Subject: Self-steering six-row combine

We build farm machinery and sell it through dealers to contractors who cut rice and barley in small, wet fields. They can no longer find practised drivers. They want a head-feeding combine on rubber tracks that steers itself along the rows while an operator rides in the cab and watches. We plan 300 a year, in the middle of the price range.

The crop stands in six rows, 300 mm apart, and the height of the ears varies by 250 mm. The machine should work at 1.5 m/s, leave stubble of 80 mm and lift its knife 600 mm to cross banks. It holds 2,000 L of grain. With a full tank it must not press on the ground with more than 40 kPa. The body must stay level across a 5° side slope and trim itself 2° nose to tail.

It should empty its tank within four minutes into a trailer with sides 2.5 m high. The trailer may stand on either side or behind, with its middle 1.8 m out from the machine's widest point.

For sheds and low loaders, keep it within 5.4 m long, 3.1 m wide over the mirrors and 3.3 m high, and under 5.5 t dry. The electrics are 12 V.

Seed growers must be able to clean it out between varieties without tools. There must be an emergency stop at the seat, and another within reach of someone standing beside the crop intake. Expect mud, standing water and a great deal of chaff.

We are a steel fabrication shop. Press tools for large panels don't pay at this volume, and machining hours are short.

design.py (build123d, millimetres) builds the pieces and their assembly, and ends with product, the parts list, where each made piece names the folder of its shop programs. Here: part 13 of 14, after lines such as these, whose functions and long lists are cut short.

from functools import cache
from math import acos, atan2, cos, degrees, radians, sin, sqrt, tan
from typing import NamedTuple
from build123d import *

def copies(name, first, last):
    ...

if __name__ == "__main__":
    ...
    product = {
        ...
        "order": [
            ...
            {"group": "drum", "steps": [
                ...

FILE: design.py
                {"group": "tooth bar 3", "steps": [
                    {"put": ["Tooth bar-3"]},
                    {"put": [*copies("Drum tooth", 13, 18)], "from": [0, -0.5, 0.866], "travel": 90},
                ]},
                {"put": ["@tooth bar 3"], "from": [1, 0, 0], "travel": 1250},
                {"put": [*copies("Bolt M8x25", 61, 65)], "from": [0, -0.5, 0.86603], "travel": 80},
                {"group": "tooth bar 4", "steps": [
                    {"put": ["Tooth bar-4"]},
                    {"put": [*copies("Drum tooth", 19, 24)], "from": [0, 0, 1], "travel": 260},
                ]},
                {"put": ["@tooth bar 4"], "from": [0, 0, 1], "travel": 250},
                {"put": [*copies("Bolt M8x25", 66, 70)], "from": [0, -1, 0], "travel": 80},
                {"group": "tooth bar 5", "steps": [
                    {"put": ["Tooth bar-5"]},
                    {"put": [*copies("Drum tooth", 25, 30)], "from": [0, -0.5, -0.866], "travel": 90},
                ]},
                {"put": ["@tooth bar 5"], "from": [1, 0, 0], "travel": 1250},
                {"put": [*copies("Bolt M8x25", 71, 75)], "from": [0, -0.5, -0.86603], "travel": 80},
                {"group": "tooth bar 6", "steps": [
                    {"put": ["Tooth bar-6"]},
                    {"put": [*copies("Drum tooth", 31, 36)], "from": [0, 0.5, -0.866], "travel": 90},
                ]},
                {"put": ["@tooth bar 6"], "from": [1, 0, 0], "travel": 1250},
                {"put": [*copies("Bolt M8x25", 76, 80)], "from": [0, 0.5, -0.86603], "travel": 80},
            ]},
            {"group": "feed post", "steps": [
                {"put": ["Feed post-1"]},
                {"put": ["Feed slide-1"], "from": [0, 1, 0], "travel": 10},
                {"put": ["Roller stud-1", "Chain roller-1"], "from": [0, 0, 1], "travel": 90},
                {"put": ["Bolt M10x35-22"], "from": [0, 1, 0], "travel": 70},
            ]},
            {"group": "rail", "steps": [
                {"put": ["Pressure rail-1"]},
                {"put": ["Rail keel-1"], "from": [0, 0, -1], "travel": 200},
                {"put": [*copies("Rivet nut M8", 9, 10)], "from": [-0.1095, 0, 0.994], "travel": 200},
            ]},
            {"group": "thresher", "steps": [
                {"put": ["@housing"]},
                {"put": ["Drum gearbox-1", "Drum gearbox input-1", "Drum gearbox output-1"], "path": [[0, 0, 15], [0, -910, 0]]},
                {"put": ["Bolt M10x20-11"], "path": [[22, 0, 0], [0, 0, 1180]]},
                {"put": ["Bolt M10x20-12"], "path": [[22, 0, 0], [0, 0, 1080]]},
                {"put": ["Bolt M10x20-13"], "path": [[22, 0, 0], [0, 0, 1180]]},
                {"put": ["Bolt M10x20-14"], "path": [[22, 0, 0], [0, 0, 1080]]},
                {"group": "concave 1", "steps": [
                    {"put": ["Concave-1"]},
                    {"put": [*copies("Weld nut M8", 70, 71)], "from": [0, 0, -1], "travel": 300},
                    {"put": [*copies("Weld nut M8", 76, 77)], "from": [0, 0, 1], "travel": 100},
                ]},
                {"put": ["@concave 1"], "path": [[0, -10, 0], [30, 0, 0], [0, -820, 0]]},
                {"group": "concave 2", "steps": [
                    {"put": ["Concave-2"]},
                    {"put": [*copies("Weld nut M8", 72, 73)], "from": [0, 0, -1], "travel": 300},
                    {"put": [*copies("Weld nut M8", 78, 79)], "from": [0, 0, 1], "travel": 100},
                ]},
                {"put": ["@concave 2"], "path": [[-20, 0, 0], [0, -820, 0]]},
                {"group": "concave 3", "steps": [
                    {"put": ["Concave-3"]},
                    {"put": [*copies("Weld nut M8", 74, 75)], "from": [0, 0, -1], "travel": 300},
                    {"put": [*copies("Weld nut M8", 80, 81)], "from": [0, 0, 1], "travel": 100},
                ]},
                {"put": ["@concave 3"], "path": [[0, -820, 0]]},
                {"put": ["Bolt M8x16-56"], "from": [0, 1, 0], "travel": 320},
                {"put": ["Bolt M8x16-55"], "path": [[0, 19, 0], [0, 0, 1030]]},
                {"put": ["Bolt M8x16-54"], "from": [0, 1, 0], "travel": 320},
                {"put": ["Bolt M8x16-53"], "path": [[0, 36, 0], [840, 0, 0]]},
                {"put": ["Bolt M8x16-52"], "from": [0, 1, 0], "travel": 320},
                {"put": ["Bolt M8x16-51"], "from": [0, 1, 0], "travel": 320},
                {"put": ["@drum"], "from": [0, 0, 1], "travel": 1360},
                {"put": ["Drum shaft-1"], "from": [1, 0, 0], "travel": 1890},
                {"put": ["Cam follower-2"], "from": [0, -1, 0], "travel": 830},
                {"put": [*copies("Riser gearbox", 1, 2), *copies("Riser gearbox socket", 1, 4)], "from": [0, -1, 0], "travel": 1040},
                {"put": ["@grain screw"], "from": [0, -1, 0], "travel": 990},
                {"put": ["@tailings screw"], "from": [0, -1, 0], "travel": 1060},
                {"put": ["@fan"], "from": [0, -1, 0], "travel": 960},
                {"put": ["@chopper"], "from": [0, -1, 0], "travel": 960},
                {"put": ["@sieve"], "from": [0, -1, 0], "travel": 920},
                {"put": ["Chopper comb-1"], "path": [[0, 0, 180], [0, -860, 0]]},
                {"put": ["Chopper comb-2"], "path": [[-44.46, 0, 122.16], [0, -860, 0]]},
                {"put": [*copies("Bolt M8x16", 37, 38)], "from": [0, 0, 1], "travel": 1430},
                {"put": [*copies("Bolt M8x16", 39, 40)], "from": [-0.342, 0, 0.9397], "travel": 1950},
                {"put": ["@left side"], "from": [0, -1, 0], "travel": 250},
                {"put": [*copies("Bolt M8x16", 45, 50)], "from": [0, -1, 0], "travel": 170},
                {"put": [*copies("Bolt M10x20", 3, 10)], "from": [0, -1, 0], "travel": 170},
                {"put": ["Flange bearing-2", "Flange bearing-6", "Flange bearing ring-2", "Flange bearing ring-6"], "from": [0, -1, 0], "travel": 150},
                {"put": ["Lock nut M12-2"], "from": [0, 1, 0], "travel": 300},
                {"put": ["Tube plug-1"], "from": [0, -0.3227, 0.9465], "travel": 50},
                {"put": ["Bolt M8x16-1"], "from": [-1, 0, 0], "travel": 890},
                {"put": ["Bolt M8x16-3"], "path": [[18, 0, 0], [0, 0, 1990]]},
                {"put": ["Bolt M8x16-2"], "path": [[-18, 0, 0], [0, 140, 0]]},
                {"put": ["Bolt M8x16-4"], "from": [1, 0, 0], "travel": 730},
                {"put": ["@grain lift"], "from": [0, 0, 1], "travel": 1950},
                {"put": ["@tailings lift"], "from": [0, 0, 1], "travel": 1950},
                {"group": "return hood", "steps": [
                    {"put": ["Return hood-1"]},
                    {"put": [*copies("Weld nut M8", 39, 40)], "from": [0, 0, -1], "travel": 110},
                ]},
                {"put": ["@return hood"], "from": [0, 0, 1], "travel": 1380},
                {"group": "chaffer", "steps": [
                    {"put": ["Chaffer-1"]},
                    {"put": [*copies("Tine guide", 11, 13)], "from": [0, 0, -1], "travel": 40},
                    {"put": ["Case post-36"], "from": [0, 0, -1], "travel": 60},
                    {"put": ["Louvre link-1"], "from": [0, 0, -1], "travel": 80},
                    {"put": ["Bolt M8x16-57"], "path": [[0.0, -20.0, 0.0], [0.0, 0.0, -60.0]]},
                    {"put": ["Pin-39"], "path": [[0.0, -30.0, 0.0], [0.0, 0.0, -60.0]]},
                    {"put": ["Louvre-12"], "from": [-0.64279, 0, 0.76604], "travel": 100},
                    {"put": ["Pin-37"], "from": [0, -1, 0], "travel": 60},
                    {"put": ["Pin-38"], "from": [0, 1, 0], "travel": 60},
                    {"put": ["Pin-36"], "path": [[0.0, -30.0, 0.0], [0.0, 0.0, -60.0]]},
                    {"put": ["Louvre-11"], "from": [-0.64279, 0, 0.76604], "travel": 100},
                    {"put": ["Pin-34"], "from": [0, -1, 0], "travel": 60},
                    {"put": ["Pin-35"], "from": [0, 1, 0], "travel": 60},
                    {"put": ["Pin-33"], "path": [[0.0, -30.0, 0.0], [0.0, 0.0, -60.0]]},
                    {"put": ["Louvre-10"], "from": [-0.64279, 0, 0.76604], "travel": 100},
                    {"put": ["Pin-31"], "from": [0, -1, 0], "travel": 60},
                    {"put": ["Pin-32"], "from": [0, 1, 0], "travel": 60},
                    {"put": ["Pin-30"], "path": [[0.0, -30.0, 0.0], [0.0, 0.0, -60.0]]},
                    {"put": ["Louvre-9"], "from": [-0.64279, 0, 0.76604], "travel": 100},
                    {"put": ["Pin-28"], "from": [0, -1, 0], "travel": 60},
                    {"put": ["Pin-29"], "from": [0, 1, 0], "travel": 60},
                    {"put": ["Pin-27"], "path": [[0.0, -30.0, 0.0], [0.0, 0.0, -60.0]]},
                    {"put": ["Louvre-8"], "from": [-0.64279, 0, 0.76604], "travel": 100},
                    {"put": ["Pin-25"], "from": [0, -1, 0], "travel": 60},
                    {"put": ["Pin-26"], "from": [0, 1, 0], "travel": 60},
                    {"put": ["Pin-24"], "path": [[0.0, -30.0, 0.0], [0.0, 0.0, -60.0]]},
                    {"put": ["Louvre-7"], "from": [-0.64279, 0, 0.76604], "travel": 100},
                    {"put": ["Pin-22"], "from": [0, -1, 0], "travel": 60},
                    {"put": ["Pin-23"], "from": [0, 1, 0], "travel": 60},
                    {"put": ["Pin-21"], "path": [[0.0, -30.0, 0.0], [0.0, 0.0, -60.0]]},
                    {"put": ["Louvre-6"], "from": [-0.64279, 0, 0.76604], "travel": 100},
                    {"put": ["Pin-19"], "from": [0, -1, 0], "travel": 60},
                    {"put": ["Pin-20"], "from": [0, 1, 0], "travel": 60},
                    {"put": ["Pin-18"], "path": [[0.0, -30.0, 0.0], [0.0, 0.0, -60.0]]},
                    {"put": ["Louvre-5"], "from": [-0.64279, 0, 0.76604], "travel": 100},
                    {"put": ["Pin-16"], "from": [0, -1, 0], "travel": 60},
                    {"put": ["Pin-17"], "from": [0, 1, 0], "travel": 60},
                    {"put": ["Pin-15"], "path": [[0.0, -30.0, 0.0], [0.0, 0.0, -60.0]]},
                    {"put": ["Louvre-4"], "from": [-0.64279, 0, 0.76604], "travel": 100},
                    {"put": ["Pin-13"], "from": [0, -1, 0], "travel": 60},
                    {"put": ["Pin-14"], "from": [0, 1, 0], "travel": 60},
                    {"put": ["Pin-12"], "path": [[0.0, -30.0, 0.0], [0.0, 0.0, -60.0]]},
                    {"put": ["Louvre-3"], "from": [-0.64279, 0, 0.76604], "travel": 100},
                    {"put": ["Pin-10"], "from": [0, -1, 0], "travel": 60},
                    {"put": ["Pin-11"], "from": [0, 1, 0], "travel": 60},
                    {"put": ["Pin-9"], "path": [[0.0, -30.0, 0.0], [0.0, 0.0, -60.0]]},
                    {"put": ["Louvre-2"], "from": [-0.64279, 0, 0.76604], "travel": 100},
                    {"put": ["Pin-7"], "from": [0, -1, 0], "travel": 60},
                    {"put": ["Pin-8"], "from": [0, 1, 0], "travel": 60},
                    {"put": ["Pin-6"], "path": [[0.0, -30.0, 0.0], [0.0, 0.0, -60.0]]},
                    {"put": ["Louvre-1"], "from": [-0.64279, 0, 0.76604], "travel": 100},
                    {"put": ["Pin-4"], "from": [0, -1, 0], "travel": 60},
                    {"put": ["Pin-5"], "from": [0, 1, 0], "travel": 60},
                ]},
                {"put": ["@chaffer"], "from": [1, 0, 0], "travel": 1400},
                {"put": ["Screw M6x16-133"], "path": [[0, 0, 35], [450, 0, 0]]},
                {"put": ["Screw M6x16-134"], "path": [[0, 0, 35], [450, 0, 0]]},
                {"put": ["Chopper hood-1"], "from": [0, 0, 1], "travel": 1900},
                {"put": [*copies("Lid catch", 9, 12)], "from": [1, 0, 0], "travel": 80},
                {"put": [*copies("Trough door", 1, 4)], "from": [0, 0, -1], "travel": 100},
                {"put": ["Lid catch-13"], "from": [0.7071, 0, -0.7071], "travel": 870},
                {"put": ["Lid catch-14"], "from": [-0.7071, 0, -0.7071], "travel": 680},
                {"put": ["Lid catch-15"], "from": [0.7071, 0, -0.7071], "travel": 870},
                {"put": ["Lid catch-16"], "from": [-0.7071, 0, -0.7071], "travel": 680},
                {"put": ["Lid catch-17"], "from": [0.7071, 0, -0.7071], "travel": 560},
                {"put": ["Lid catch-18"], "from": [-0.7071, 0, -0.7071], "travel": 990},
                {"put": ["Lid catch-19"], "from": [0.7071, 0, -0.7071], "travel": 560},
                {"put": ["Lid catch-20"], "from": [-0.7071, 0, -0.7071], "travel": 990},
                {"put": [*copies("Trough door", 5, 6)], "from": [0, 0, -1], "travel": 100},
                {"put": ["Lid catch-21"], "from": [0.7071, 0, -0.7071], "travel": 870},
                {"put": ["Lid catch-22"], "from": [-0.7071, 0, -0.7071], "travel": 680},
                {"put": ["Lid catch-23"], "from": [0.7071, 0, -0.7071], "travel": 560},
                {"put": ["Lid catch-24"], "from": [-0.7071, 0, -0.7071], "travel": 990},
                {"put": ["Flange bearing-14", "Flange bearing ring-14"], "from": [0, 0, 1], "travel": 750},
                {"put": [*copies("Bolt M8x25", 117, 118)], "from": [0, 0, 1], "travel": 770},
                {"put": [*copies("Screw M6x16", 15, 18)], "from": [0, 0, 1], "travel": 1390},
                {"put": ["Flange bearing-1", "Flange bearing ring-1"], "from": [0, -1, 0], "travel": 150},
                {"put": ["Countershaft-1"], "from": [0, -1, 0], "travel": 1130},
                {"put": [*copies("Set screw M8x12", 22, 23)], "from": [0, 0, 1], "travel": 1110},
                {"put": ["@feed post"], "from": [0, -1, 0], "travel": 150},
                {"put": [*copies("Wide washer M10", 8, 9)], "from": [0, -1, 0], "travel": 130},
                {"put": [*copies("Bolt M10x35", 19, 20)], "from": [0, -1, 0], "travel": 170},
                {"group": "jack screw", "steps": [
                    {"put": ["Bolt M20x150-3"]},
                    {"put": ["Flange nut M20-43"], "from": [-0.99405, 0, -0.10891], "travel": 120},
                ]},
                {"put": ["@jack screw"], "path": [[94.43, 0, 10.35], [0, 0, 1320]]},
                {"put": [*copies("Bolt M8x25", 17, 20)], "from": [0, -1, 0], "travel": 170},
                {"put": ["Flange bearing-3", "Flange bearing ring-3"], "from": [0, -1, 0], "travel": 150},
                {"put": [*copies("Bolt M8x25", 21, 22)], "from": [0, -1, 0], "travel": 170},
                {"put": ["Flange bearing-4", "Flange bearing ring-4"], "from": [0, -1, 0], "travel": 150},
                {"put": [*copies("Bolt M8x25", 23, 24)], "from": [0, -1, 0], "travel": 170},
                {"put": ["Flange bearing-5", "Flange bearing ring-5"], "from": [0, -1, 0], "travel": 150},
                {"put": [*copies("Bolt M8x25", 25, 28)], "from": [0, -1, 0], "travel": 170},
                {"put": ["Flange bearing-7", "Flange bearing ring-7"], "from": [0, 1, 0], "travel": 300},
                {"put": [*copies("Bolt M8x25", 29, 30)], "from": [0, 1, 0], "travel": 320},
                {"put": ["Flange bearing-8", "Flange bearing ring-8"], "from": [0, 1, 0], "travel": 300},
                {"put": [*copies("Bolt M8x25", 31, 32)], "from": [0, 1, 0], "travel": 320},
                {"put": ["Flange bearing-9", "Flange bearing ring-9"], "from": [0, 1, 0], "travel": 300},
                {"put": [*copies("Bolt M8x25", 33, 34)], "from": [0, 1, 0], "travel": 320},
                {"put": ["Flange bearing-10", "Flange bearing ring-10"], "from": [0, 1, 0], "travel": 300},
                {"put": [*copies("Bolt M8x25", 35, 36)], "from": [0, 1, 0], "travel": 320},
                {"put": ["Flange bearing-11", "Flange bearing ring-11"], "path": [[45, 0, 0], [0, 0, 12], [490, 0, 0]]},
                {"put": [*copies("Bolt M8x25", 37, 38)], "from": [1, 0, 0], "travel": 550},
                {"put": ["Work motor-1", "Work motor shaft-1"], "path": [[0, 0, -70], [0, 600, 0], [0, 0, 1240]]},
                {"put": ["Bolt M8x25-39"], "path": [[0, 38, 0], [0, 0, 60], [0, -220, 0]]},
                {"put": ["Bolt M8x25-40"], "path": [[0, 35, 0], [0, 0, 1140]]},
                {"put": ["Short stub-1"], "from": [0, -1, 0], "travel": 210},
                {"put": ["Chain sprocket-1"], "from": [0, -1, 0], "travel": 100},
                {"put": ["Feed chain-1"], "in_place": "wound"},
                {"put": ["Work motor-4", "Work motor shaft-4"], "from": [0, 0, 1], "travel": 1040},
                {"put": ["Bolt M8x25-1"], "path": [[-62.92, 30.69, 0], [0, 0, 1010]]},
                {"put": ["Bolt M8x25-2"], "path": [[-62.92, 30.69, 0], [0, 0, 1010]]},
                {"put": ["Short stub-2"], "from": [0.8988, -0.4384, 0], "travel": 460},
                {"put": ["Chain sprocket-11"], "from": [0.8988, -0.4384, 0], "travel": 420},
                {"put": ["Roller stud-13", "Chain roller-13"], "from": [0.80902, -0.58779, 0], "travel": 410},
                {"put": ["Bolt M10x20-2"], "path": [[-62.92, 30.69, 0], [0, 0, 1010]]},
                {"group": "straw rod", "steps": [
                    {"put": ["Straw rod-1"]},
                    {"put": ["Pinch shoe-5"], "from": [0.4384, 0.8988, 0], "travel": 140},
                    {"put": ["Pinch leaf-5"], "from": [-0.8988, 0.4384, 0], "travel": 290},
                    {"put": [*copies("Screw M6x16", 120, 121)], "from": [0, 0, -1], "travel": 50},
                ]},
                {"put": ["@straw rod"], "from": [0.4384, 0.8988, 0], "travel": 1100},
                {"put": ["Screw M6x16-122"], "path": [[0, 0, -70], [-1910, 0, 0]]},
                {"put": ["Screw M6x16-123"], "path": [[0, 0, -70], [-1920, 0, 0]]},
                {"put": ["Straw chain-1"], "in_place": "wound"},
                {"put": ["Middle pulley-3"], "from": [0, -1, 0], "travel": 110},
                {"put": ["Set screw M8x12-10"], "path": [[0, 0, 14], [0, -90, 0]]},
                {"put": ["Sieve pulley-2"], "from": [0, -1, 0], "travel": 110},
                {"put": ["Set screw M8x12-13"], "from": [0, 0, 1], "travel": 1420},
                {"put": ["Belt idler hub-1", "Belt idler-1"], "from": [0, -1, 0], "travel": 110},
                {"put": ["Bolt M10x35-1"], "from": [0, -1, 0], "travel": 130},
                {"put": ["Belt idler hub-2", "Belt idler-2"], "from": [0, -1, 0], "travel": 80},
                {"put": ["Bolt M10x35-2"], "from": [0, -1, 0], "travel": 100},
                {"put": ["Small pulley-1"], "from": [0, -1, 0], "travel": 80},
                {"put": ["Set screw M8x12-7"], "from": [0, 0, 1], "travel": 1570},
                {"put": ["Middle pulley-1"], "from": [0, -1, 0], "travel": 80},
                {"put": ["Set screw M8x12-8"], "from": [0, 0, 1], "travel": 1970},
                {"put": ["Middle pulley-2"], "from": [0, -1, 0], "travel": 80},
                {"put": ["Set screw M8x12-9"], "from": [0, 0, 1], "travel": 1970},
                {"put": ["Middle pulley-4"], "from": [0, -1, 0], "travel": 120},
                {"put": ["Set screw M8x12-11"], "path": [[0, 0, 14], [0, -90, 0]]},
                {"put": ["Sieve pulley-1"], "from": [0, -1, 0], "travel": 80},
                {"put": ["Set screw M8x12-12"], "from": [0, 0, 1], "travel": 1710},
                {"put": ["Wide pulley-1"], "from": [0, 1, 0], "travel": 270},
                {"put": ["Set screw M8x12-3"], "from": [0, 0, -1], "travel": 490},
                {"put": ["Wide pulley-2"], "from": [0, 1, 0], "travel": 270},
                {"put": ["Set screw M8x12-4"], "from": [0, 0, -1], "travel": 950},
                {"put": ["Clutch pulley-1", "Clutch coil-1"], "from": [0, 1, 0], "travel": 210},
                {"put": ["Screw M6x16-19"], "from": [0, 1, 0], "travel": 230},
                {"put": ["Tensioner-4", "Tensioner roller-1"], "from": [0, -1, 0], "travel": 150},
                {"put": ["Tensioner-5", "Tensioner roller-2"], "from": [0, -1, 0], "travel": 150},
                {"put": [*copies("Bolt M16x45", 24, 25)], "from": [0, -1, 0], "travel": 210},
                {"put": ["Thin nut M16-17"], "path": [[0, 95, 0], [-1000, 0, 0]]},
                {"put": ["Thin nut M16-18"], "path": [[0, 70, 0], [0, 0, -120]]},
                {"put": ["Leaf spring-1"], "from": [-0.1095, 0, 0.994], "travel": 1210},
                {"put": [*copies("Bolt M8x25", 45, 46)], "from": [-0.1095, 0, 0.994], "travel": 1220},
                {"put": ["Leaf spring-2"], "from": [0, -1, 0], "travel": 360},
                {"put": ["Bolt M8x25-47"], "path": [[-2.96, 0, 26.84], [0, -310, 0]]},
                {"put": ["Bolt M8x25-48"], "path": [[-3.71, 0, 33.8], [0, -350, 0]]},
                {"put": ["@rail"], "from": [-0.99403, 0, -0.10914], "travel": 1770},
                {"put": [*copies("Bolt M8x25", 49, 50)], "from": [-0.1095, 0, 0.994], "travel": 1220},
                {"put": ["Chopper belt-1"], "in_place": "wound"},
                {"put": ["Cleaner belt-1"], "in_place": "wound"},
                {"put": ["Tensioner-3", "Belt roller-3"], "from": [0, 1, 0], "travel": 280},
                {"put": ["Bolt M16x45-21"], "from": [0, 1, 0], "travel": 300},
                {"put": ["Drum belt-1"], "in_place": "wound"},
                {"put": ["Tensioner-2", "Belt roller-2"], "from": [0, 1, 0], "travel": 280},
                {"put": ["Bolt M16x45-20"], "from": [0, 1, 0], "travel": 300},
            ]},
            {"group": "lid", "steps": [
                {"put": ["Lid-1"]},
                {"put": ["Lid baffle-1"], "from": [0.1174, 0, -0.9931], "travel": 440},
                {"put": [*copies("Weld nut M6", 25, 31)], "from": [0.083, -0.7071, -0.7022], "travel": 170},
                {"put": [*copies("Weld nut M8", 31, 34)], "from": [0, -0.70711, -0.70711], "travel": 460},
                {"put": ["Lid handle-1"], "from": [0, 0, 1], "travel": 10},
                {"put": [*copies("Weld nut M8", 44, 45)], "from": [0, 0, -1], "travel": 400},
                {"put": [*copies("Case post", 21, 22)], "from": [0, 0, 1], "travel": 170},
                {"put": ["Rubber lip-1"], "from": [0, 1, 0], "travel": 770},
                {"put": [*copies("Wide washer M6", 46, 52)], "from": [0, 1, 0], "travel": 760},
                {"put": ["Screw M6x16-124"], "path": [[-5.81, 49.5, 49.16], [0, 720, 0]]},
                {"put": ["Screw M6x16-125"], "path": [[-5.81, 49.5, 49.16], [0, 720, 0]]},
                {"put": ["Screw M6x16-126"], "path": [[-5.81, 49.5, 49.16], [0, 720, 0]]},
                {"put": ["Screw M6x16-127"], "path": [[-5.81, 49.5, 49.16], [0, 720, 0]]},
                {"put": ["Screw M6x16-128"], "path": [[-5.81, 49.5, 49.16], [0, 720, 0]]},
                {"put": ["Screw M6x16-129"], "path": [[-5.81, 49.5, 49.16], [0, 720, 0]]},
                {"put": ["Screw M6x16-130"], "path": [[-5.81, 49.5, 49.16], [0, 720, 0]]},
                {"put": ["Ear sensor-1"], "from": [-1, 0, 0], "travel": 30},
                {"put": ["Stop button-2"], "from": [0, 0, 1], "travel": 1020},
                {"put": ["Thin nut M16-16"], "from": [0, 0, -1], "travel": 450},
                {"put": ["Lock nut M12-3"], "from": [1, 0, 0], "travel": 2030},
            ]},
            {"group": "header frame", "steps": [
                {"put": ["Toe beam-1"]},
                {"put": ["Spine-1"], "from": [0.7165, 0, 0.6976], "travel": 90},
                {"put": ["Pivot tube-1"], "from": [0, 1, 0], "travel": 1510},
                {"put": ["Crank hub-3"], "from": [0, -1, 0], "travel": 350},
                {"put": ["Crank hub-4"], "from": [0, 1, 0], "travel": 1130},
                {"put": [*copies("Ram ear", 3, 4)], "from": [0.6976, 0, -0.7165], "travel": 600},
                {"put": ["Left header side-1"], "from": [0.1564, 0, 0.9877], "travel": 1150},
                {"put": ["Right header side-1"], "from": [0.1564, 0, 0.9877], "travel": 1400},
                {"put": ["Deck bracket-1"], "from": [-0.58779, 0, 0.80902], "travel": 610},
                {"put": [*copies("Divider arm", 1, 7)], "from": [-0.1564, 0, -0.9877], "travel": 320},
                {"put": [*copies("Divider shoe", 1, 7)], "from": [0.1564, 0, 0.9877], "travel": 1400},
                {"put": [*copies("Flat lug", 18, 19)], "from": [0.15643, 0, 0.98769], "travel": 1250},
                {"put": [*copies("Pinch post", 1, 2)], "from": [0.15643, 0, 0.98769], "travel": 1330},
                {"put": ["Top beam-1"], "from": [-0.90631, 0, 0.42261], "travel": 900},
                {"put": [*copies("Case back", 1, 6)], "from": [-0.9063, 0, 0.4226], "travel": 930},
                {"put": [*copies("Tine guide", 1, 6)], "from": [-0.9063, 0, 0.4226], "travel": 850},
                {"put": ["Case post-1"], "from": [-0.9063, 0, 0.4226], "travel": 580},
                {"put": ["Case post-2"], "from": [-0.9063, 0, 0.4226], "travel": 840},
                {"put": ["Case post-3"], "from": [-0.9063, 0, 0.4226], "travel": 580},
                {"put": ["Case post-4"], "from": [-0.9063, 0, 0.4226], "travel": 840},
                {"put": ["Case post-5"], "from": [-0.9063, 0, 0.4226], "travel": 580},
                {"put": ["Case post-6"], "from": [-0.9063, 0, 0.4226], "travel": 840},
                {"put": ["Case post-7"], "from": [-0.9063, 0, 0.4226], "travel": 580},
                {"put": ["Case post-8"], "from": [-0.9063, 0, 0.4226], "travel": 840},
                {"put": ["Case post-9"], "from": [-0.9063, 0, 0.4226], "travel": 580},
                {"put": ["Case post-10"], "from": [-0.9063, 0, 0.4226], "travel": 840},
                {"put": ["Case post-11"], "from": [-0.9063, 0, 0.4226], "travel": 580},
                {"put": ["Case post-12"], "from": [-0.9063, 0, 0.4226], "travel": 840},
                {"put": ["Lamp rail-1"], "path": [[0, -90, 0], [0, 0, -360]]},
                {"put": ["Lamp rail-2"], "path": [[0, -90, 0], [0, 0, -360]]},
                {"put": ["Screen post-2"], "from": [0.9063, 0, -0.4226], "travel": 1360},
                {"put": ["Screen post-3"], "from": [1, 0, 0], "travel": 1420},
                {"put": ["Screen post-4"], "path": [[0, -45, 0], [-198.63, 0, -425.97]]},
                {"put": ["Knife bracket-1"], "from": [-0.9877, 0, 0.1564], "travel": 1000},
                {"put": ["Deck stay-1"], "from": [0, 0, 1], "travel": 1210},
                {"put": ["Deck stay-2"], "from": [-0.68486, 0, 0.72868], "travel": 1540},
                {"put": [*copies("Shield post", 2, 4)], "from": [0, -1, 0], "travel": 150},
                {"put": [*copies("Shield post", 5, 7)], "from": [0, 1, 0], "travel": 150},
                {"put": [*copies("Lamp rail", 3, 4)], "from": [-0.90631, 0, 0.42261], "travel": 940},
                {"put": ["Case post-13"], "from": [-0.90631, 0, 0.42261], "travel": 850},
                {"put": ["Case post-14"], "from": [-0.9063, 0, 0.4226], "travel": 840},
                {"put": ["Case post-15"], "from": [-0.90631, 0, 0.42261], "travel": 750},
                {"put": ["Case post-16"], "from": [-0.90631, 0, 0.42261], "travel": 850},
                {"put": [*copies("Screen post", 5, 7)], "from": [-0.2079, 0, 0.9781], "travel": 240},
                {"put": ["Left mirror arm-1"], "from": [-0.2079, 0, 0.9781], "travel": 290},
                {"put": ["Rail socket-1"], "from": [0, -1, 0], "travel": 210},
                {"put": ["Roof rail-1"], "path": [[118.1, 0, 745.71], [0, 1690, 0]]},
                {"put": ["Conveyor deck-1"], "path": [[242.7, 0, 176.34], [0, -1790, 0]]},
                {"put": ["Chain guide-7"], "from": [0.15643, 0, 0.98769], "travel": 1230},
                {"put": ["Chain guide-8"], "from": [1, 0, 0], "travel": 1100},
                {"put": ["Chain guide-9"], "from": [1, 0, 0], "travel": 1100},
                {"put": [*copies("Star post", 1, 2)], "from": [0.58779, 0, -0.80902], "travel": 700},
                {"put": ["Star post-3"], "path": [[0, -258, 0], [411.45, 0, -566.31]]},
                {"put": ["Star post-4"], "from": [0.58779, 0, -0.80902], "travel": 700},
                {"put": ["Star post-5"], "from": [0.80902, 0, 0.58779], "travel": 1670},
                {"put": ["Stripper-1"], "path": [[10.95, 0, 69.14], [0, -160, 0], [1240, 0, 0]]},
                {"put": ["Stripper-2"], "path": [[10.95, 0, 69.14], [0, 40, 0], [1240, 0, 0]]},
                {"put": ["Wire socket-1"], "from": [1, 0, 0], "travel": 1230},
                {"put": [*copies("Fork shank", 5, 6)], "from": [0.1564, 0, 0.9877], "travel": 1310},
                {"put": ["Cross ear plate-1"], "from": [0.1564, 0, 0.9877], "travel": 950},
                {"put": ["Tine guide-8"], "path": [[-70, 0, 0], [153.3, 0, 967.9]]},
                {"put": ["Tine guide-9"], "path": [[0, 70, 0], [1066.7, 0, -168.9]]},
                {"put": ["Butt guide-1"], "from": [0.1564, 0, 0.9877], "travel": 1440},
                {"put": ["Depth post-1"], "from": [0.02319, 0, 0.99973], "travel": 1400},
                {"put": ["Depth base-1"], "from": [0, 0, 1], "travel": 1180},
                {"put": ["Crank hub-5"], "from": [0.6088, 0, -0.7934], "travel": 780},
                {"put": ["Ram stud-1"], "from": [-0.45399, 0, 0.89101], "travel": 1150},
            ]},
            {"group": "crank unit", "steps": [
                {"put": ["Knife crank-1"]},
                {"put": ["Cam follower-3"], "from": [-0.1564, 0, -0.9877], "travel": 50},
            ]},
            {"group": "cover 1", "steps": [
                {"put": ["Pickup cover-1"]},
                {"put": ["Stalk rail-1"], "from": [-0.9063, 0, 0.4226], "travel": 690},
            ]},
            {"group": "cover 3", "steps": [
                {"put": ["Pickup cover-2"]},
                {"put": ["Stalk rail-2"], "from": [-0.9063, 0, 0.4226], "travel": 690},
            ]},
            {"group": "cover 5", "steps": [
                {"put": ["Pickup cover-3"]},
                {"put": ["Stalk rail-3"], "from": [-0.9063, 0, 0.4226], "travel": 690},
            ]},
            {"group": "divider 1", "steps": [
                {"put": ["Outer divider-1"]},
                {"put": [*copies("Rivet nut M8", 41, 42)], "from": [-0.1564, 0, -0.9877], "travel": 80},
            ]},
            {"group": "divider 7", "steps": [
                {"put": ["Outer divider-2"]},
                {"put": [*copies("Rivet nut M8", 53, 54)], "from": [-0.1564, 0, -0.9877], "travel": 80},
            ]},
            {"group": "divider 3", "steps": [
                {"put": ["Inner divider-1"]},
                {"put": [*copies("Rivet nut M8", 45, 46)], "from": [-0.1564, 0, -0.9877], "travel": 70},
            ]},
            {"group": "divider 5", "steps": [
                {"put": ["Inner divider-2"]},
                {"put": [*copies("Rivet nut M8", 49, 50)], "from": [-0.1564, 0, -0.9877], "travel": 70},
            ]},
            {"group": "divider 2", "steps": [
                {"put": ["Inner divider-3"]},
                {"put": [*copies("Rivet nut M8", 43, 44)], "from": [-0.1564, 0, -0.9877], "travel": 70},
            ]},
            {"group": "divider 4", "steps": [
                {"put": ["Inner divider-4"]},
                {"put": [*copies("Rivet nut M8", 47, 48)], "from": [-0.1564, 0, -0.9877], "travel": 70},
            ]},
            {"group": "divider 6", "steps": [
                {"put": ["Inner divider-5"]},
                {"put": [*copies("Rivet nut M8", 51, 52)], "from": [-0.1564, 0, -0.9877], "travel": 70},
            ]},
            {"group": "header", "steps": [
                {"put": ["@header frame"]},
                {"put": ["Rivet nut M8-73"], "path": [[6.26, 0, 39.51], [0, 170, 0]]},
                {"put": ["Rivet nut M8-72"], "path": [[6.26, 0, 39.51], [0, 470, 0]]},
                {"put": ["Rivet nut M8-71"], "path": [[6.26, 0, 39.51], [0, 770, 0]]},
                {"put": ["Rivet nut M8-70"], "path": [[6.26, 0, 39.51], [0, -820, 0]]},
                {"put": ["Rivet nut M8-69"], "path": [[6.26, 0, 39.51], [0, -520, 0]]},
                {"put": ["Rivet nut M8-68"], "path": [[6.26, 0, 39.51], [0, -220, 0]]},
                {"put": ["Ledger-1"], "path": [[0.3, 0, 2], [0, -2030, 0]]},
                {"put": ["Bolt M8x25-136"], "path": [[4.38, 0, 27.66], [0, 1370, 0]]},
                {"put": ["Bolt M8x25-135"], "path": [[4.38, 0, 27.66], [0, 0, 1460]]},
                {"put": ["Bolt M8x25-134"], "path": [[4.38, 0, 27.66], [0, -220, 0]]},
                {"group": "cross rod 2", "steps": [
                    {"put": ["Cross rod-2"]},
                    {"put": ["Pinch shoe-2"], "from": [0, -1, 0], "travel": 240},
                    {"put": ["Pinch leaf-2"], "from": [-0.1564, 0, -0.9877], "travel": 50},
                    {"put": [*copies("Screw M6x16", 108, 109)], "from": [-0.9877, 0, 0.1564], "travel": 90},
                ]},
                {"put": ["@cross rod 2"], "path": [[62.57, 0, 395.08], [1160, 0, 0]]},
                {"put": ["Screw M6x16-110"], "path": [[-69.14, 0, 10.95], [201.8, 0, 1274.1]]},
                {"put": ["Screw M6x16-111"], "path": [[-69.14, 0, 10.95], [201.8, 0, 1274.1]]},
                {"group": "cross rod 1", "steps": [
                    {"put": ["Cross rod-1"]},
                    {"put": ["Pinch shoe-1"], "from": [0, -1, 0], "travel": 240},
                    {"put": ["Pinch leaf-1"], "from": [-0.1564, 0, -0.9877], "travel": 50},
                    {"put": [*copies("Screw M6x16", 104, 105)], "from": [-0.9877, 0, 0.1564], "travel": 90},
                ]},
                {"put": ["Star wheel-2"], "path": [[0.0, 664.0, 0.0], [1571.07, 386.28, 1141.45]]},
                {"put": ["Star bush-1"], "from": [0.5878, 0, -0.809], "travel": 960},
                {"put": ["Bolt M12x45-1"], "path": [[41.14, 0, -56.63], [0, 0, -390]]},
                {"put": ["Corner rod-1"], "path": [[0, 55, 0], [20, 20, 0], [1218.75, 1067.86, 1102.68]]},
                {"put": ["Set screw M8x12-25"], "path": [[-69.14, 0, 10.95], [0, 0, 1170]]},
                {"put": ["Set screw M8x12-26"], "path": [[-19.75, 0, 3.13], [0, 0, -410]]},
                {"put": ["@cross rod 1"], "path": [[10.95, 0, 69.14], [0, 400, 0], [1220, 0, 0]]},
                {"put": ["Screw M6x16-106"], "path": [[-69.14, 0, 10.95], [201.8, 0, 1274.1]]},
                {"put": ["Screw M6x16-107"], "path": [[-69.14, 0, 10.95], [201.8, 0, 1274.1]]},
                {"put": ["Crank bush-5"], "from": [0.6088, 0, -0.7934], "travel": 770},
                {"put": ["Dust seal 50-9"], "from": [0.6088, 0, -0.7934], "travel": 710},
                {"put": ["Dust seal 50-10"], "path": [[-42.61, 0, 55.53], [0, 0, 1070]]},
                {"put": ["Grease nipple-9"], "path": [[-39.27, -49.5, -30.13], [0, 0, 1190]]},
                {"put": ["Work motor-6", "Work motor shaft-6"], "from": [-0.1564, 0, -0.9877], "travel": 470},
                {"put": ["Bolt M8x25-5"], "from": [0.15643, 0, 0.98769], "travel": 1260},
                {"put": ["Lock nut M8-3"], "from": [-0.15643, 0, -0.98769], "travel": 380},
                {"put": ["Bolt M8x25-6"], "from": [0.15643, 0, 0.98769], "travel": 1260},
                {"put": ["Lock nut M8-4"], "path": [[-2.03, 0, -12.84], [-850, 0, 0]]},
                {"put": ["Short stub-4"], "from": [0.15643, 0, 0.98769], "travel": 1290},
                {"put": ["Chain sprocket-13"], "from": [0.15643, 0, 0.98769], "travel": 1230},
                {"put": ["Star gearbox-1", "Header gearbox sleeve-7", "Star gearbox output-1"], "from": [0.5878, 0, -0.809], "travel": 770},
                {"put": ["Knife gearbox-1", "Header gearbox sleeve-8", "Header gearbox output-7"], "path": [[6.26, 0, 39.51], [-869.17, 0, 137.63]]},
                {"put": ["Chain sprocket-9"], "from": [-0.9877, 0, 0.1564], "travel": 890},
                {"put": ["Countershaft-2"], "from": [0, 1, 0], "travel": 2020},
                {"put": ["Header gearbox-1", "Header gearbox sleeve-1", "Header gearbox output-1"], "path": [[36.25, 0, -16.9], [321.18, 0, 688.79]]},
                {"put": ["Header gearbox-2", "Header gearbox sleeve-2", "Header gearbox output-2"], "path": [[36.25, 0, -16.9], [321.18, 0, 688.79]]},
                {"put": [*copies("Header gearbox", 3, 6), *copies("Header gearbox sleeve", 3, 6), *copies("Header gearbox output", 3, 6)], "from": [0.9063, 0, -0.4226], "travel": 1400},
                {"put": ["Chain sprocket-10"], "from": [0.9877, 0, -0.1564], "travel": 1200},
                {"put": ["Top shaft-1"], "from": [0, 1, 0], "travel": 1980},
                {"put": ["Roller stud-12", "Chain roller-12"], "from": [0.9877, 0, -0.1564], "travel": 1190},
                {"put": ["Wide washer M10-10"], "from": [0, 1, 0], "travel": 150},
                {"put": ["Bolt M10x35-21"], "from": [0, 1, 0], "travel": 180},
                {"group": "left cheek", "steps": [
                    {"put": ["Left cheek-1"]},
                    {"put": ["Indicator-2"], "from": [0, -1, 0], "travel": 40},
                    {"put": ["Lock nut M8-11"], "from": [0, 1, 0], "travel": 160},
                ]},
                {"put": ["@left cheek"], "from": [0, -1, 0], "travel": 200},
                {"group": "guide rail", "steps": [
                    {"put": ["Guide rail-1"]},
                    {"put": ["Rail stay-1"], "from": [0.30239, 0.5866, -0.75131], "travel": 320},
                    {"put": ["Idler post-4"], "from": [0, 1, 0], "travel": 50},
                ]},
                {"put": ["Dust seal 50-6"], "from": [0, 1, 0], "travel": 1650},
                {"put": ["Crank bush-3"], "from": [0, -1, 0], "travel": 530},
                {"put": ["Dust seal 50-7"], "from": [0, 1, 0], "travel": 1270},
                {"put": ["Crank bush-4"], "from": [0, 1, 0], "travel": 1270},
                {"put": ["Dust seal 50-8"], "from": [0, 1, 0], "travel": 1200},
                {"put": ["Grease nipple-8"], "from": [0.1564, 0, 0.9877], "travel": 500},
                {"put": ["Dust seal 50-5"], "from": [0, -1, 0], "travel": 470},
                {"put": ["Grease nipple-7"], "from": [0.1564, 0, 0.9877], "travel": 500},

                {"group": "depth arm", "steps": [
                    {"put": ["Conveyor deck-2"]},
                    {"put": ["Roof rail-2"], "from": [-0.89101, 0, -0.45399], "travel": 1280},
                    {"put": ["Chain guide-10"], "from": [0.7934, 0, 0.6088], "travel": 1250},
                    {"put": ["Chain guide-11"], "from": [0.7934, 0, 0.6088], "travel": 940},
                    {"put": ["Chain guide-12"], "from": [0.7934, 0, 0.6088], "travel": 630},
                    {"put": ["Depth neck-1"], "from": [0, 1, 0], "travel": 40},
                    {"put": ["Depth pin-1"], "from": [0.45399, 0, -0.89101], "travel": 160},
                    {"put": ["Depth lever-1"], "from": [0.6088, 0, -0.7934], "travel": 730},
                    {"put": ["Pinch hoop-1"], "from": [0.45399, 0, -0.89101], "travel": 340},
                    {"put": ["Door stile-1"], "from": [0.7934, 0, 0.6088], "travel": 1200},
                    {"put": [*copies("Flat lug", 10, 11)], "from": [0.7934, 0, 0.6088], "travel": 1170},
                    {"put": ["Ear stay-1"], "from": [0.0648, 0.99695, 0.0436], "travel": 100},
                    {"put": ["Ear plate-1"], "from": [-0.3221, 0.8846, 0.3373], "travel": 510},
                    {"put": ["Tine guide-7"], "from": [-0.3221, 0.8846, 0.3373], "travel": 480},
                    {"put": ["Ram stud-2"], "from": [0.45399, 0, -0.89101], "travel": 440},
                    {"group": "depth rod", "steps": [
                        {"put": ["Depth rod-1"]},
                        {"put": [*copies("Pinch shoe", 3, 4)], "from": [0.7934, 0, 0.6088], "travel": 860},
                        {"put": [*copies("Pinch leaf", 3, 4)], "from": [0.3492, -0.8192, -0.455], "travel": 550},
                        {"put": [*copies("Screw M6x16", 112, 113), *copies("Screw M6x16", 116, 117)], "from": [-0.4987, -0.5736, 0.6499], "travel": 580},
                    ]},
                    {"put": ["@depth rod"], "path": [[-24.44, 57.34, 31.85], [0, 0, 800]]},
                    {"put": [*copies("Screw M6x16", 114, 115), *copies("Screw M6x16", 118, 119)], "from": [-0.49868, -0.57357, 0.64987], "travel": 690},
                ]},
                {"put": ["Depth actuator-1", "Depth actuator rod-1"], "path": [[-42.61, 0, 55.53], [0, 1670, 0]]},
                {"put": ["@depth arm"], "path": [[-45.66, 0, 59.5], [80, -55, 60], [1250, -120, 1330]]},
                {"put": ["Large keeper-9"], "from": [0.45399, 0, -0.89101], "travel": 590},
                {"put": ["@guide rail"], "from": [0, -1, 0], "travel": 400},
                {"put": ["Bolt M10x20-1"], "path": [[0, 70, 0], [1200, 0, 0]]},
                {"put": ["Set screw M8x12-1"], "from": [-0.9877, 0, 0.1564], "travel": 570},
                {"put": ["Bolt M16x45-2"], "from": [0.6088, 0, -0.7934], "travel": 900},
                {"put": ["Wide washer M16-10"], "path": [[-42.61, 0, 55.53], [0, 0, 950]]},
                {"put": ["Thin nut M16-9"], "path": [[-42.61, 0, 55.53], [0, 0, 940]]},
                {"put": ["Wide washer M16-11"], "from": [0.6088, 0, -0.7934], "travel": 920},
                {"put": ["Thin nut M16-10"], "from": [0.6088, 0, -0.7934], "travel": 900},
                {"put": ["Work motor-5", "Work motor shaft-5"], "path": [[-34.91, -40.15, 45.49], [1301.12, 0, 998.35]]},
                {"put": ["Bolt M8x25-3"], "from": [0.3492, -0.8192, -0.455], "travel": 1010},
                {"put": ["Lock nut M8-1"], "path": [[-24.44, 57.34, 31.85], [-860, 0, 0]]},
                {"put": ["Bolt M8x25-4"], "from": [0.3492, -0.8192, -0.455], "travel": 1010},
                {"put": ["Lock nut M8-2"], "from": [-0.34919, 0.81918, 0.45499], "travel": 2090},
                {"put": ["Short stub-3"], "from": [0.3492, -0.8192, -0.455], "travel": 1050},
                {"put": ["Chain sprocket-12"], "from": [0.3492, -0.8192, -0.455], "travel": 1030},
                {"put": ["Lead seal-1"], "path": [[0, 15, 0], [-830, 0, 0]]},
                {"put": ["Lead seal-3"], "from": [0, 1, 0], "travel": 1990},
                {"put": ["Lead seal-2"], "path": [[0, -15, 0], [-830, 0, 0]]},
                {"put": [*copies("Tube plug", 2, 8)], "from": [-0.9877, 0, 0.1564], "travel": 150},
                {"put": ["Ground feeler-2"], "from": [0, 0, 1], "travel": 1510},
                {"put": ["Ground feeler-1"], "from": [0, 0, 1], "travel": 1510},
                {"put": ["Screw M6x16-138"], "from": [0, 1, 0], "travel": 470},
                {"put": ["Screw M6x16-137"], "from": [0, 1, 0], "travel": 470},
                {"put": ["Screw M6x16-136"], "path": [[0, 19, 0], [0, 0, 1390]]},
                {"put": ["Screw M6x16-135"], "path": [[0, 19, 0], [0, 0, 1410]]},
                {"put": ["Roller stud-2", "Chain roller-2"], "from": [-0.9063, 0, 0.4226], "travel": 530},
                {"put": ["Bolt M10x20-15"], "path": [[16.31, 0, -7.61], [0, 0, -360]]},
                {"put": ["Roller stud-3", "Chain roller-3"], "from": [-0.9063, 0, 0.4226], "travel": 530},
                {"put": ["Bolt M10x20-16"], "path": [[16.31, 0, -7.61], [0, 0, -360]]},
                {"put": ["Roller stud-4", "Chain roller-4"], "from": [-0.9063, 0, 0.4226], "travel": 530},
                {"put": ["Bolt M10x20-17"], "path": [[16.31, 0, -7.61], [0, 0, -360]]},
                {"put": ["Roller stud-5", "Chain roller-5"], "from": [-0.9063, 0, 0.4226], "travel": 530},
                {"put": ["Bolt M10x20-18"], "path": [[16.31, 0, -7.61], [0, 0, -360]]},
                {"put": ["Roller stud-6", "Chain roller-6"], "from": [-0.9063, 0, 0.4226], "travel": 530},
                {"put": ["Bolt M10x20-19"], "path": [[16.31, 0, -7.61], [0, 0, -360]]},
                {"put": ["Roller stud-7", "Chain roller-7"], "from": [-0.9063, 0, 0.4226], "travel": 530},
                {"put": ["Bolt M10x20-20"], "path": [[16.31, 0, -7.61], [0, 0, -360]]},
                {"put": ["Roller stud-10", "Chain roller-10"], "from": [0.32102, -0.70711, -0.63004], "travel": 760},
                {"put": ["Bolt M10x20-21"], "from": [-0.3492, 0.8192, 0.455], "travel": 1820},
                {"put": ["Roller stud-11", "Chain roller-11"], "from": [0.76942, 0.30901, 0.55902], "travel": 1690},
                {"put": ["Bolt M10x20-22"], "path": [[-4.69, 0, -29.63], [-850, 0, 0]]},
                {"put": [*copies("Bolt M8x16", 9, 20)], "from": [-0.9063, 0, 0.4226], "travel": 930},
                {"put": ["Bolt M8x16-21"], "path": [[-14.69, 0, 20.23], [-558.22, 0, -405.58]]},
                {"put": ["Bolt M8x16-22"], "path": [[-10.58, 0, 14.56], [1423.84, 0, 1034.53]]},
                {"put": ["Bolt M8x16-24"], "path": [[-4.22, 0, -26.67], [0, -1130, 0]]},
                {"put": ["Bolt M8x16-23"], "path": [[-5.48, 0, -34.57], [0, -1130, 0]]},
                {"put": [*copies("Chain sprocket", 2, 7)], "from": [-0.9063, 0, 0.4226], "travel": 920},
                {"put": ["Work motor-2", "Work motor shaft-2"], "from": [0, 1, 0], "travel": 150},
                {"put": [*copies("Bolt M8x25", 81, 82)], "from": [0, 1, 0], "travel": 160},
                {"put": [*copies("Set screw M8x12", 14, 19)], "from": [0.15643, 0, 0.98769], "travel": 480},
                {"put": ["Set screw M8x12-20"], "from": [0.15643, 0, 0.98769], "travel": 1380},
                {"put": ["Set screw M8x12-21"], "path": [[2.5, 0, 15.8], [-830, 0, 0]]},
                {"put": ["Header chain-1"], "in_place": "wound"},
                {"put": ["Pickup chain-1"], "in_place": "wound"},
                {"put": ["Star wheel-3"], "path": [[0, 497, 0], [1577.59, 0, 1146.19]]},
                {"put": ["Star bush-2"], "from": [0.5878, 0, -0.809], "travel": 1140},
                {"put": ["Bolt M12x45-2"], "from": [0.5878, 0, -0.809], "travel": 1160},
                {"put": ["Pickup chain-2"], "in_place": "wound"},
                {"put": ["Star wheel-4"], "path": [[7.05, 0, -9.71], [1571.07, 386.28, 1141.45]]},
                {"put": ["Star bush-3"], "path": [[7.05, 0, -9.71], [0, 0, -420]]},
                {"put": ["Bolt M12x45-3"], "path": [[26.45, 0, -36.41], [0, 0, -410]]},
                {"put": ["Pickup chain-3"], "in_place": "wound"},
                {"put": ["Star wheel-6"], "path": [[7.05, 0, -9.71], [0, -296, 0], [1569.5, 0, 1140.31]]},
                {"put": ["Star bush-5"], "path": [[41.14, 0, -56.63], [0, 0, -370]]},
                {"put": ["Bolt M12x45-5"], "path": [[41.14, 0, -56.63], [0, 0, -390]]},
                {"put": ["Star wheel-5"], "path": [[7.05, 0, -9.71], [1569.5, 0, 1140.31]]},
                {"put": ["Star bush-4"], "path": [[41.14, 0, -56.63], [0, 0, -370]]},
                {"put": ["Bolt M12x45-4"], "path": [[41.14, 0, -56.63], [0, 0, -390]]},
                {"put": ["Pickup chain-4"], "in_place": "wound"},
                {"put": ["Pickup chain-5"], "in_place": "wound"},
                {"put": ["Star wheel-1"], "path": [[-29.39, 0, 40.45], [0, -40, 0], [1601.86, 0, 1163.81]]},
                {"put": ["Wide washer M16-9"], "from": [0.80902, 0, 0.58779], "travel": 1810},
                {"put": ["Bolt M16x45-1"], "path": [[-26.45, 0, 36.41], [1488.6, 0, 1081.53]]},
                {"put": ["Pickup chain-6"], "in_place": "wound"},
                {"put": [*copies("Tine", 1, 2)], "from": [-0.9063, 0, 0.4226], "travel": 530},
                {"put": ["Tine-3"], "from": [-0.9063, 0, 0.4226], "travel": 620},
                {"put": ["Tine-4"], "from": [-0.9063, 0, 0.4226], "travel": 700},
                {"put": ["Tine-5"], "from": [-0.9063, 0, 0.4226], "travel": 780},
                {"put": ["Tine-6"], "from": [-0.9063, 0, 0.4226], "travel": 850},
                {"put": ["Tine-7"], "from": [-0.9063, 0, 0.4226], "travel": 530},
                {"put": ["Tine-8"], "from": [-0.9063, 0, 0.4226], "travel": 610},
                {"put": ["Tine-9"], "from": [-0.9063, 0, 0.4226], "travel": 690},
                {"put": ["Tine-10"], "from": [-0.9063, 0, 0.4226], "travel": 770},
                {"put": ["Tine-11"], "from": [-0.9063, 0, 0.4226], "travel": 850},
                {"put": [*copies("Tine", 12, 13)], "from": [-0.9063, 0, 0.4226], "travel": 530},
                {"put": ["Tine-14"], "from": [-0.9063, 0, 0.4226], "travel": 610},
                {"put": ["Tine-15"], "from": [-0.9063, 0, 0.4226], "travel": 690},
                {"put": ["Tine-16"], "from": [-0.9063, 0, 0.4226], "travel": 770},
                {"put": ["Tine-17"], "from": [-0.9063, 0, 0.4226], "travel": 850},
                {"put": ["Tine-18"], "from": [-0.9063, 0, 0.4226], "travel": 530},
                {"put": ["Tine-19"], "from": [-0.9063, 0, 0.4226], "travel": 620},
                {"put": ["Tine-20"], "from": [-0.9063, 0, 0.4226], "travel": 700},
                {"put": ["Tine-21"], "from": [-0.9063, 0, 0.4226], "travel": 780},
                {"put": ["Tine-22"], "from": [-0.9063, 0, 0.4226], "travel": 850},
                {"put": [*copies("Tine", 23, 24)], "from": [-0.9063, 0, 0.4226], "travel": 530},
                {"put": ["Tine-25"], "from": [-0.9063, 0, 0.4226], "travel": 620},
                {"put": ["Tine-26"], "from": [-0.9063, 0, 0.4226], "travel": 700},
                {"put": ["Tine-27"], "from": [-0.9063, 0, 0.4226], "travel": 780},
                {"put": ["Tine-28"], "from": [-0.9063, 0, 0.4226], "travel": 850},
                {"put": ["Tine-29"], "from": [-0.9063, 0, 0.4226], "travel": 530},
                {"put": ["Tine-30"], "from": [-0.9063, 0, 0.4226], "travel": 610},
                {"put": ["Tine-31"], "from": [-0.9063, 0, 0.4226], "travel": 690},
                {"put": ["Tine-32"], "from": [-0.9063, 0, 0.4226], "travel": 770},
                {"put": ["Tine-33"], "from": [-0.9063, 0, 0.4226], "travel": 850},
                {"put": [*copies("Tine", 34, 35)], "from": [-0.9063, 0, 0.4226], "travel": 530},
                {"put": ["Tine-36"], "from": [-0.9063, 0, 0.4226], "travel": 610},
                {"put": ["Tine-37"], "from": [-0.9063, 0, 0.4226], "travel": 690},
                {"put": ["Tine-38"], "from": [-0.9063, 0, 0.4226], "travel": 770},
                {"put": ["Tine-39"], "from": [-0.9063, 0, 0.4226], "travel": 850},
                {"put": ["Tine-40"], "from": [-0.9063, 0, 0.4226], "travel": 530},
                {"put": ["Tine-41"], "from": [-0.9063, 0, 0.4226], "travel": 620},
                {"put": ["Tine-42"], "from": [-0.9063, 0, 0.4226], "travel": 700},
                {"put": ["Tine-43"], "from": [-0.9063, 0, 0.4226], "travel": 780},
                {"put": ["Tine-44"], "from": [-0.9063, 0, 0.4226], "travel": 850},
                {"put": [*copies("Tine", 45, 46)], "from": [-0.9063, 0, 0.4226], "travel": 530},
                {"put": ["Tine-47"], "from": [-0.9063, 0, 0.4226], "travel": 620},
                {"put": ["Tine-48"], "from": [-0.9063, 0, 0.4226], "travel": 700},
                {"put": ["Tine-49"], "from": [-0.9063, 0, 0.4226], "travel": 780},
                {"put": ["Tine-50"], "from": [-0.9063, 0, 0.4226], "travel": 850},
                {"put": ["Tine-51"], "from": [-0.9063, 0, 0.4226], "travel": 530},
                {"put": ["Tine-52"], "from": [-0.9063, 0, 0.4226], "travel": 610},
                {"put": ["Tine-53"], "from": [-0.9063, 0, 0.4226], "travel": 690},
                {"put": ["Tine-54"], "from": [-0.9063, 0, 0.4226], "travel": 770},
                {"put": ["Tine-55"], "from": [-0.9063, 0, 0.4226], "travel": 850},
                {"put": [*copies("Tine", 56, 57)], "from": [-0.9063, 0, 0.4226], "travel": 530},
                {"put": ["Tine-58"], "from": [-0.9063, 0, 0.4226], "travel": 610},
                {"put": ["Tine-59"], "from": [-0.9063, 0, 0.4226], "travel": 690},
                {"put": ["Tine-60"], "from": [-0.9063, 0, 0.4226], "travel": 770},
                {"put": ["Tine-61"], "from": [-0.9063, 0, 0.4226], "travel": 850},
                {"put": ["Tine-62"], "from": [-0.9063, 0, 0.4226], "travel": 530},
                {"put": ["Tine-63"], "from": [-0.9063, 0, 0.4226], "travel": 620},
                {"put": ["Tine-64"], "from": [-0.9063, 0, 0.4226], "travel": 700},
                {"put": ["Tine-65"], "from": [-0.9063, 0, 0.4226], "travel": 780},
                {"put": ["Tine-66"], "from": [-0.9063, 0, 0.4226], "travel": 850},
                {"put": ["Push nut-1"], "from": [-0.9063, 0, 0.4226], "travel": 460},
                {"put": ["Push nut-2"], "from": [-0.9063, 0, 0.4226], "travel": 520},
                {"put": ["Push nut-3"], "from": [-0.9063, 0, 0.4226], "travel": 600},
                {"put": ["Push nut-4"], "from": [-0.9063, 0, 0.4226], "travel": 680},
                {"put": ["Push nut-5"], "from": [-0.9063, 0, 0.4226], "travel": 760},
                {"put": ["Push nut-6"], "from": [-0.9063, 0, 0.4226], "travel": 840},
                {"put": ["Push nut-7"], "from": [-0.9063, 0, 0.4226], "travel": 520},
                {"put": ["Push nut-8"], "from": [-0.9063, 0, 0.4226], "travel": 600},
                {"put": ["Push nut-9"], "from": [-0.9063, 0, 0.4226], "travel": 680},
                {"put": ["Push nut-10"], "from": [-0.9063, 0, 0.4226], "travel": 760},
                {"put": ["Push nut-11"], "from": [-0.9063, 0, 0.4226], "travel": 840},
                {"put": ["Push nut-12"], "from": [-0.9063, 0, 0.4226], "travel": 460},
                {"put": ["Push nut-13"], "from": [-0.9063, 0, 0.4226], "travel": 520},
                {"put": ["Push nut-14"], "from": [-0.9063, 0, 0.4226], "travel": 600},
                {"put": ["Push nut-15"], "from": [-0.9063, 0, 0.4226], "travel": 680},
                {"put": ["Push nut-16"], "from": [-0.9063, 0, 0.4226], "travel": 760},
                {"put": ["Push nut-17"], "from": [-0.9063, 0, 0.4226], "travel": 840},
                {"put": ["Push nut-18"], "from": [-0.9063, 0, 0.4226], "travel": 520},
                {"put": ["Push nut-19"], "from": [-0.9063, 0, 0.4226], "travel": 600},
                {"put": ["Push nut-20"], "from": [-0.9063, 0, 0.4226], "travel": 680},
                {"put": ["Push nut-21"], "from": [-0.9063, 0, 0.4226], "travel": 760},
                {"put": ["Push nut-22"], "from": [-0.9063, 0, 0.4226], "travel": 840},
                {"put": ["Push nut-23"], "from": [-0.9063, 0, 0.4226], "travel": 460},
                {"put": ["Push nut-24"], "from": [-0.9063, 0, 0.4226], "travel": 520},
                {"put": ["Push nut-25"], "from": [-0.9063, 0, 0.4226], "travel": 600},
                {"put": ["Push nut-26"], "from": [-0.9063, 0, 0.4226], "travel": 680},
                {"put": ["Push nut-27"], "from": [-0.9063, 0, 0.4226], "travel": 760},
                {"put": ["Push nut-28"], "from": [-0.9063, 0, 0.4226], "travel": 840},
                {"put": ["Push nut-29"], "from": [-0.9063, 0, 0.4226], "travel": 520},
                {"put": ["Push nut-30"], "from": [-0.9063, 0, 0.4226], "travel": 600},
                {"put": ["Push nut-31"], "from": [-0.9063, 0, 0.4226], "travel": 680},
                {"put": ["Push nut-32"], "from": [-0.9063, 0, 0.4226], "travel": 760},
                {"put": ["Push nut-33"], "from": [-0.9063, 0, 0.4226], "travel": 840},
                {"put": ["Push nut-34"], "from": [-0.9063, 0, 0.4226], "travel": 460},
                {"put": ["Push nut-35"], "from": [-0.9063, 0, 0.4226], "travel": 520},
                {"put": ["Push nut-36"], "from": [-0.9063, 0, 0.4226], "travel": 600},
                {"put": ["Push nut-37"], "from": [-0.9063, 0, 0.4226], "travel": 680},
                {"put": ["Push nut-38"], "from": [-0.9063, 0, 0.4226], "travel": 760},
                {"put": ["Push nut-39"], "from": [-0.9063, 0, 0.4226], "travel": 840},
                {"put": ["Push nut-40"], "from": [-0.9063, 0, 0.4226], "travel": 520},
                {"put": ["Push nut-41"], "from": [-0.9063, 0, 0.4226], "travel": 600},
                {"put": ["Push nut-42"], "from": [-0.9063, 0, 0.4226], "travel": 680},
                {"put": ["Push nut-43"], "from": [-0.9063, 0, 0.4226], "travel": 760},
                {"put": ["Push nut-44"], "from": [-0.9063, 0, 0.4226], "travel": 840},
                {"put": ["Push nut-45"], "from": [-0.9063, 0, 0.4226], "travel": 460},
                {"put": ["Push nut-46"], "from": [-0.9063, 0, 0.4226], "travel": 520},
                {"put": ["Push nut-47"], "from": [-0.9063, 0, 0.4226], "travel": 600},
                {"put": ["Push nut-48"], "from": [-0.9063, 0, 0.4226], "travel": 680},
                {"put": ["Push nut-49"], "from": [-0.9063, 0, 0.4226], "travel": 760},
                {"put": ["Push nut-50"], "from": [-0.9063, 0, 0.4226], "travel": 840},
                {"put": ["Push nut-51"], "from": [-0.9063, 0, 0.4226], "travel": 520},
                {"put": ["Push nut-52"], "from": [-0.9063, 0, 0.4226], "travel": 600},
                {"put": ["Push nut-53"], "from": [-0.9063, 0, 0.4226], "travel": 680},
                {"put": ["Push nut-54"], "from": [-0.9063, 0, 0.4226], "travel": 760},
                {"put": ["Push nut-55"], "from": [-0.9063, 0, 0.4226], "travel": 840},
                {"put": ["Push nut-56"], "from": [-0.9063, 0, 0.4226], "travel": 460},
                {"put": ["Push nut-57"], "from": [-0.9063, 0, 0.4226], "travel": 520},
                {"put": ["Push nut-58"], "from": [-0.9063, 0, 0.4226], "travel": 600},
                {"put": ["Push nut-59"], "from": [-0.9063, 0, 0.4226], "travel": 680},
                {"put": ["Push nut-60"], "from": [-0.9063, 0, 0.4226], "travel": 760},
                {"put": ["Push nut-61"], "from": [-0.9063, 0, 0.4226], "travel": 840},
                {"put": ["Push nut-62"], "from": [-0.9063, 0, 0.4226], "travel": 520},
                {"put": ["Push nut-63"], "from": [-0.9063, 0, 0.4226], "travel": 600},
                {"put": ["Push nut-64"], "from": [-0.9063, 0, 0.4226], "travel": 680},
                {"put": ["Push nut-65"], "from": [-0.9063, 0, 0.4226], "travel": 760},
                {"put": ["Push nut-66"], "from": [-0.9063, 0, 0.4226], "travel": 840},
                {"put": ["Conveyor chain-1"], "in_place": "wound"},
                {"put": ["Conveyor chain-2"], "in_place": "wound"},
                {"put": ["Work motor-7", "Work motor shaft-7"], "from": [0.3221, -0.8846, -0.3373], "travel": 1090},
                {"put": [*copies("Bolt M8x25", 128, 129)], "from": [0.3221, -0.8846, -0.3373], "travel": 1060},
                {"put": ["Short stub-5"], "from": [-0.3221, 0.8846, 0.3373], "travel": 1750},
                {"put": ["Chain sprocket-8"], "from": [-0.3221, 0.8846, 0.3373], "travel": 1730},
                {"put": ["Roller stud-8", "Chain roller-8"], "from": [0, 1, 0], "travel": 1630},
                {"put": ["Bolt M10x35-23"], "path": [[22.54, -61.92, -23.61], [0, 0, 820]]},
                {"put": ["Pickup chain-7"], "in_place": "wound"},
                {"put": ["Tine-67"], "path": [[-4.03, 11.06, 4.22], [633.96, 1607.54, -203.77]]},
                {"put": [*copies("Tine", 68, 77)], "path": [[-22.54, 61.92, 23.61], [0, 0, 840]]},
                {"put": [*copies("Push nut", 67, 77)], "path": [[-22.54, 61.92, 23.61], [0, 0, 780]]},
                {"put": ["Work motor-8", "Work motor shaft-8"], "from": [0.1564, 0, 0.9877], "travel": 940},
                {"put": [*copies("Bolt M8x25", 130, 131)], "from": [0.1564, 0, 0.9877], "travel": 940},
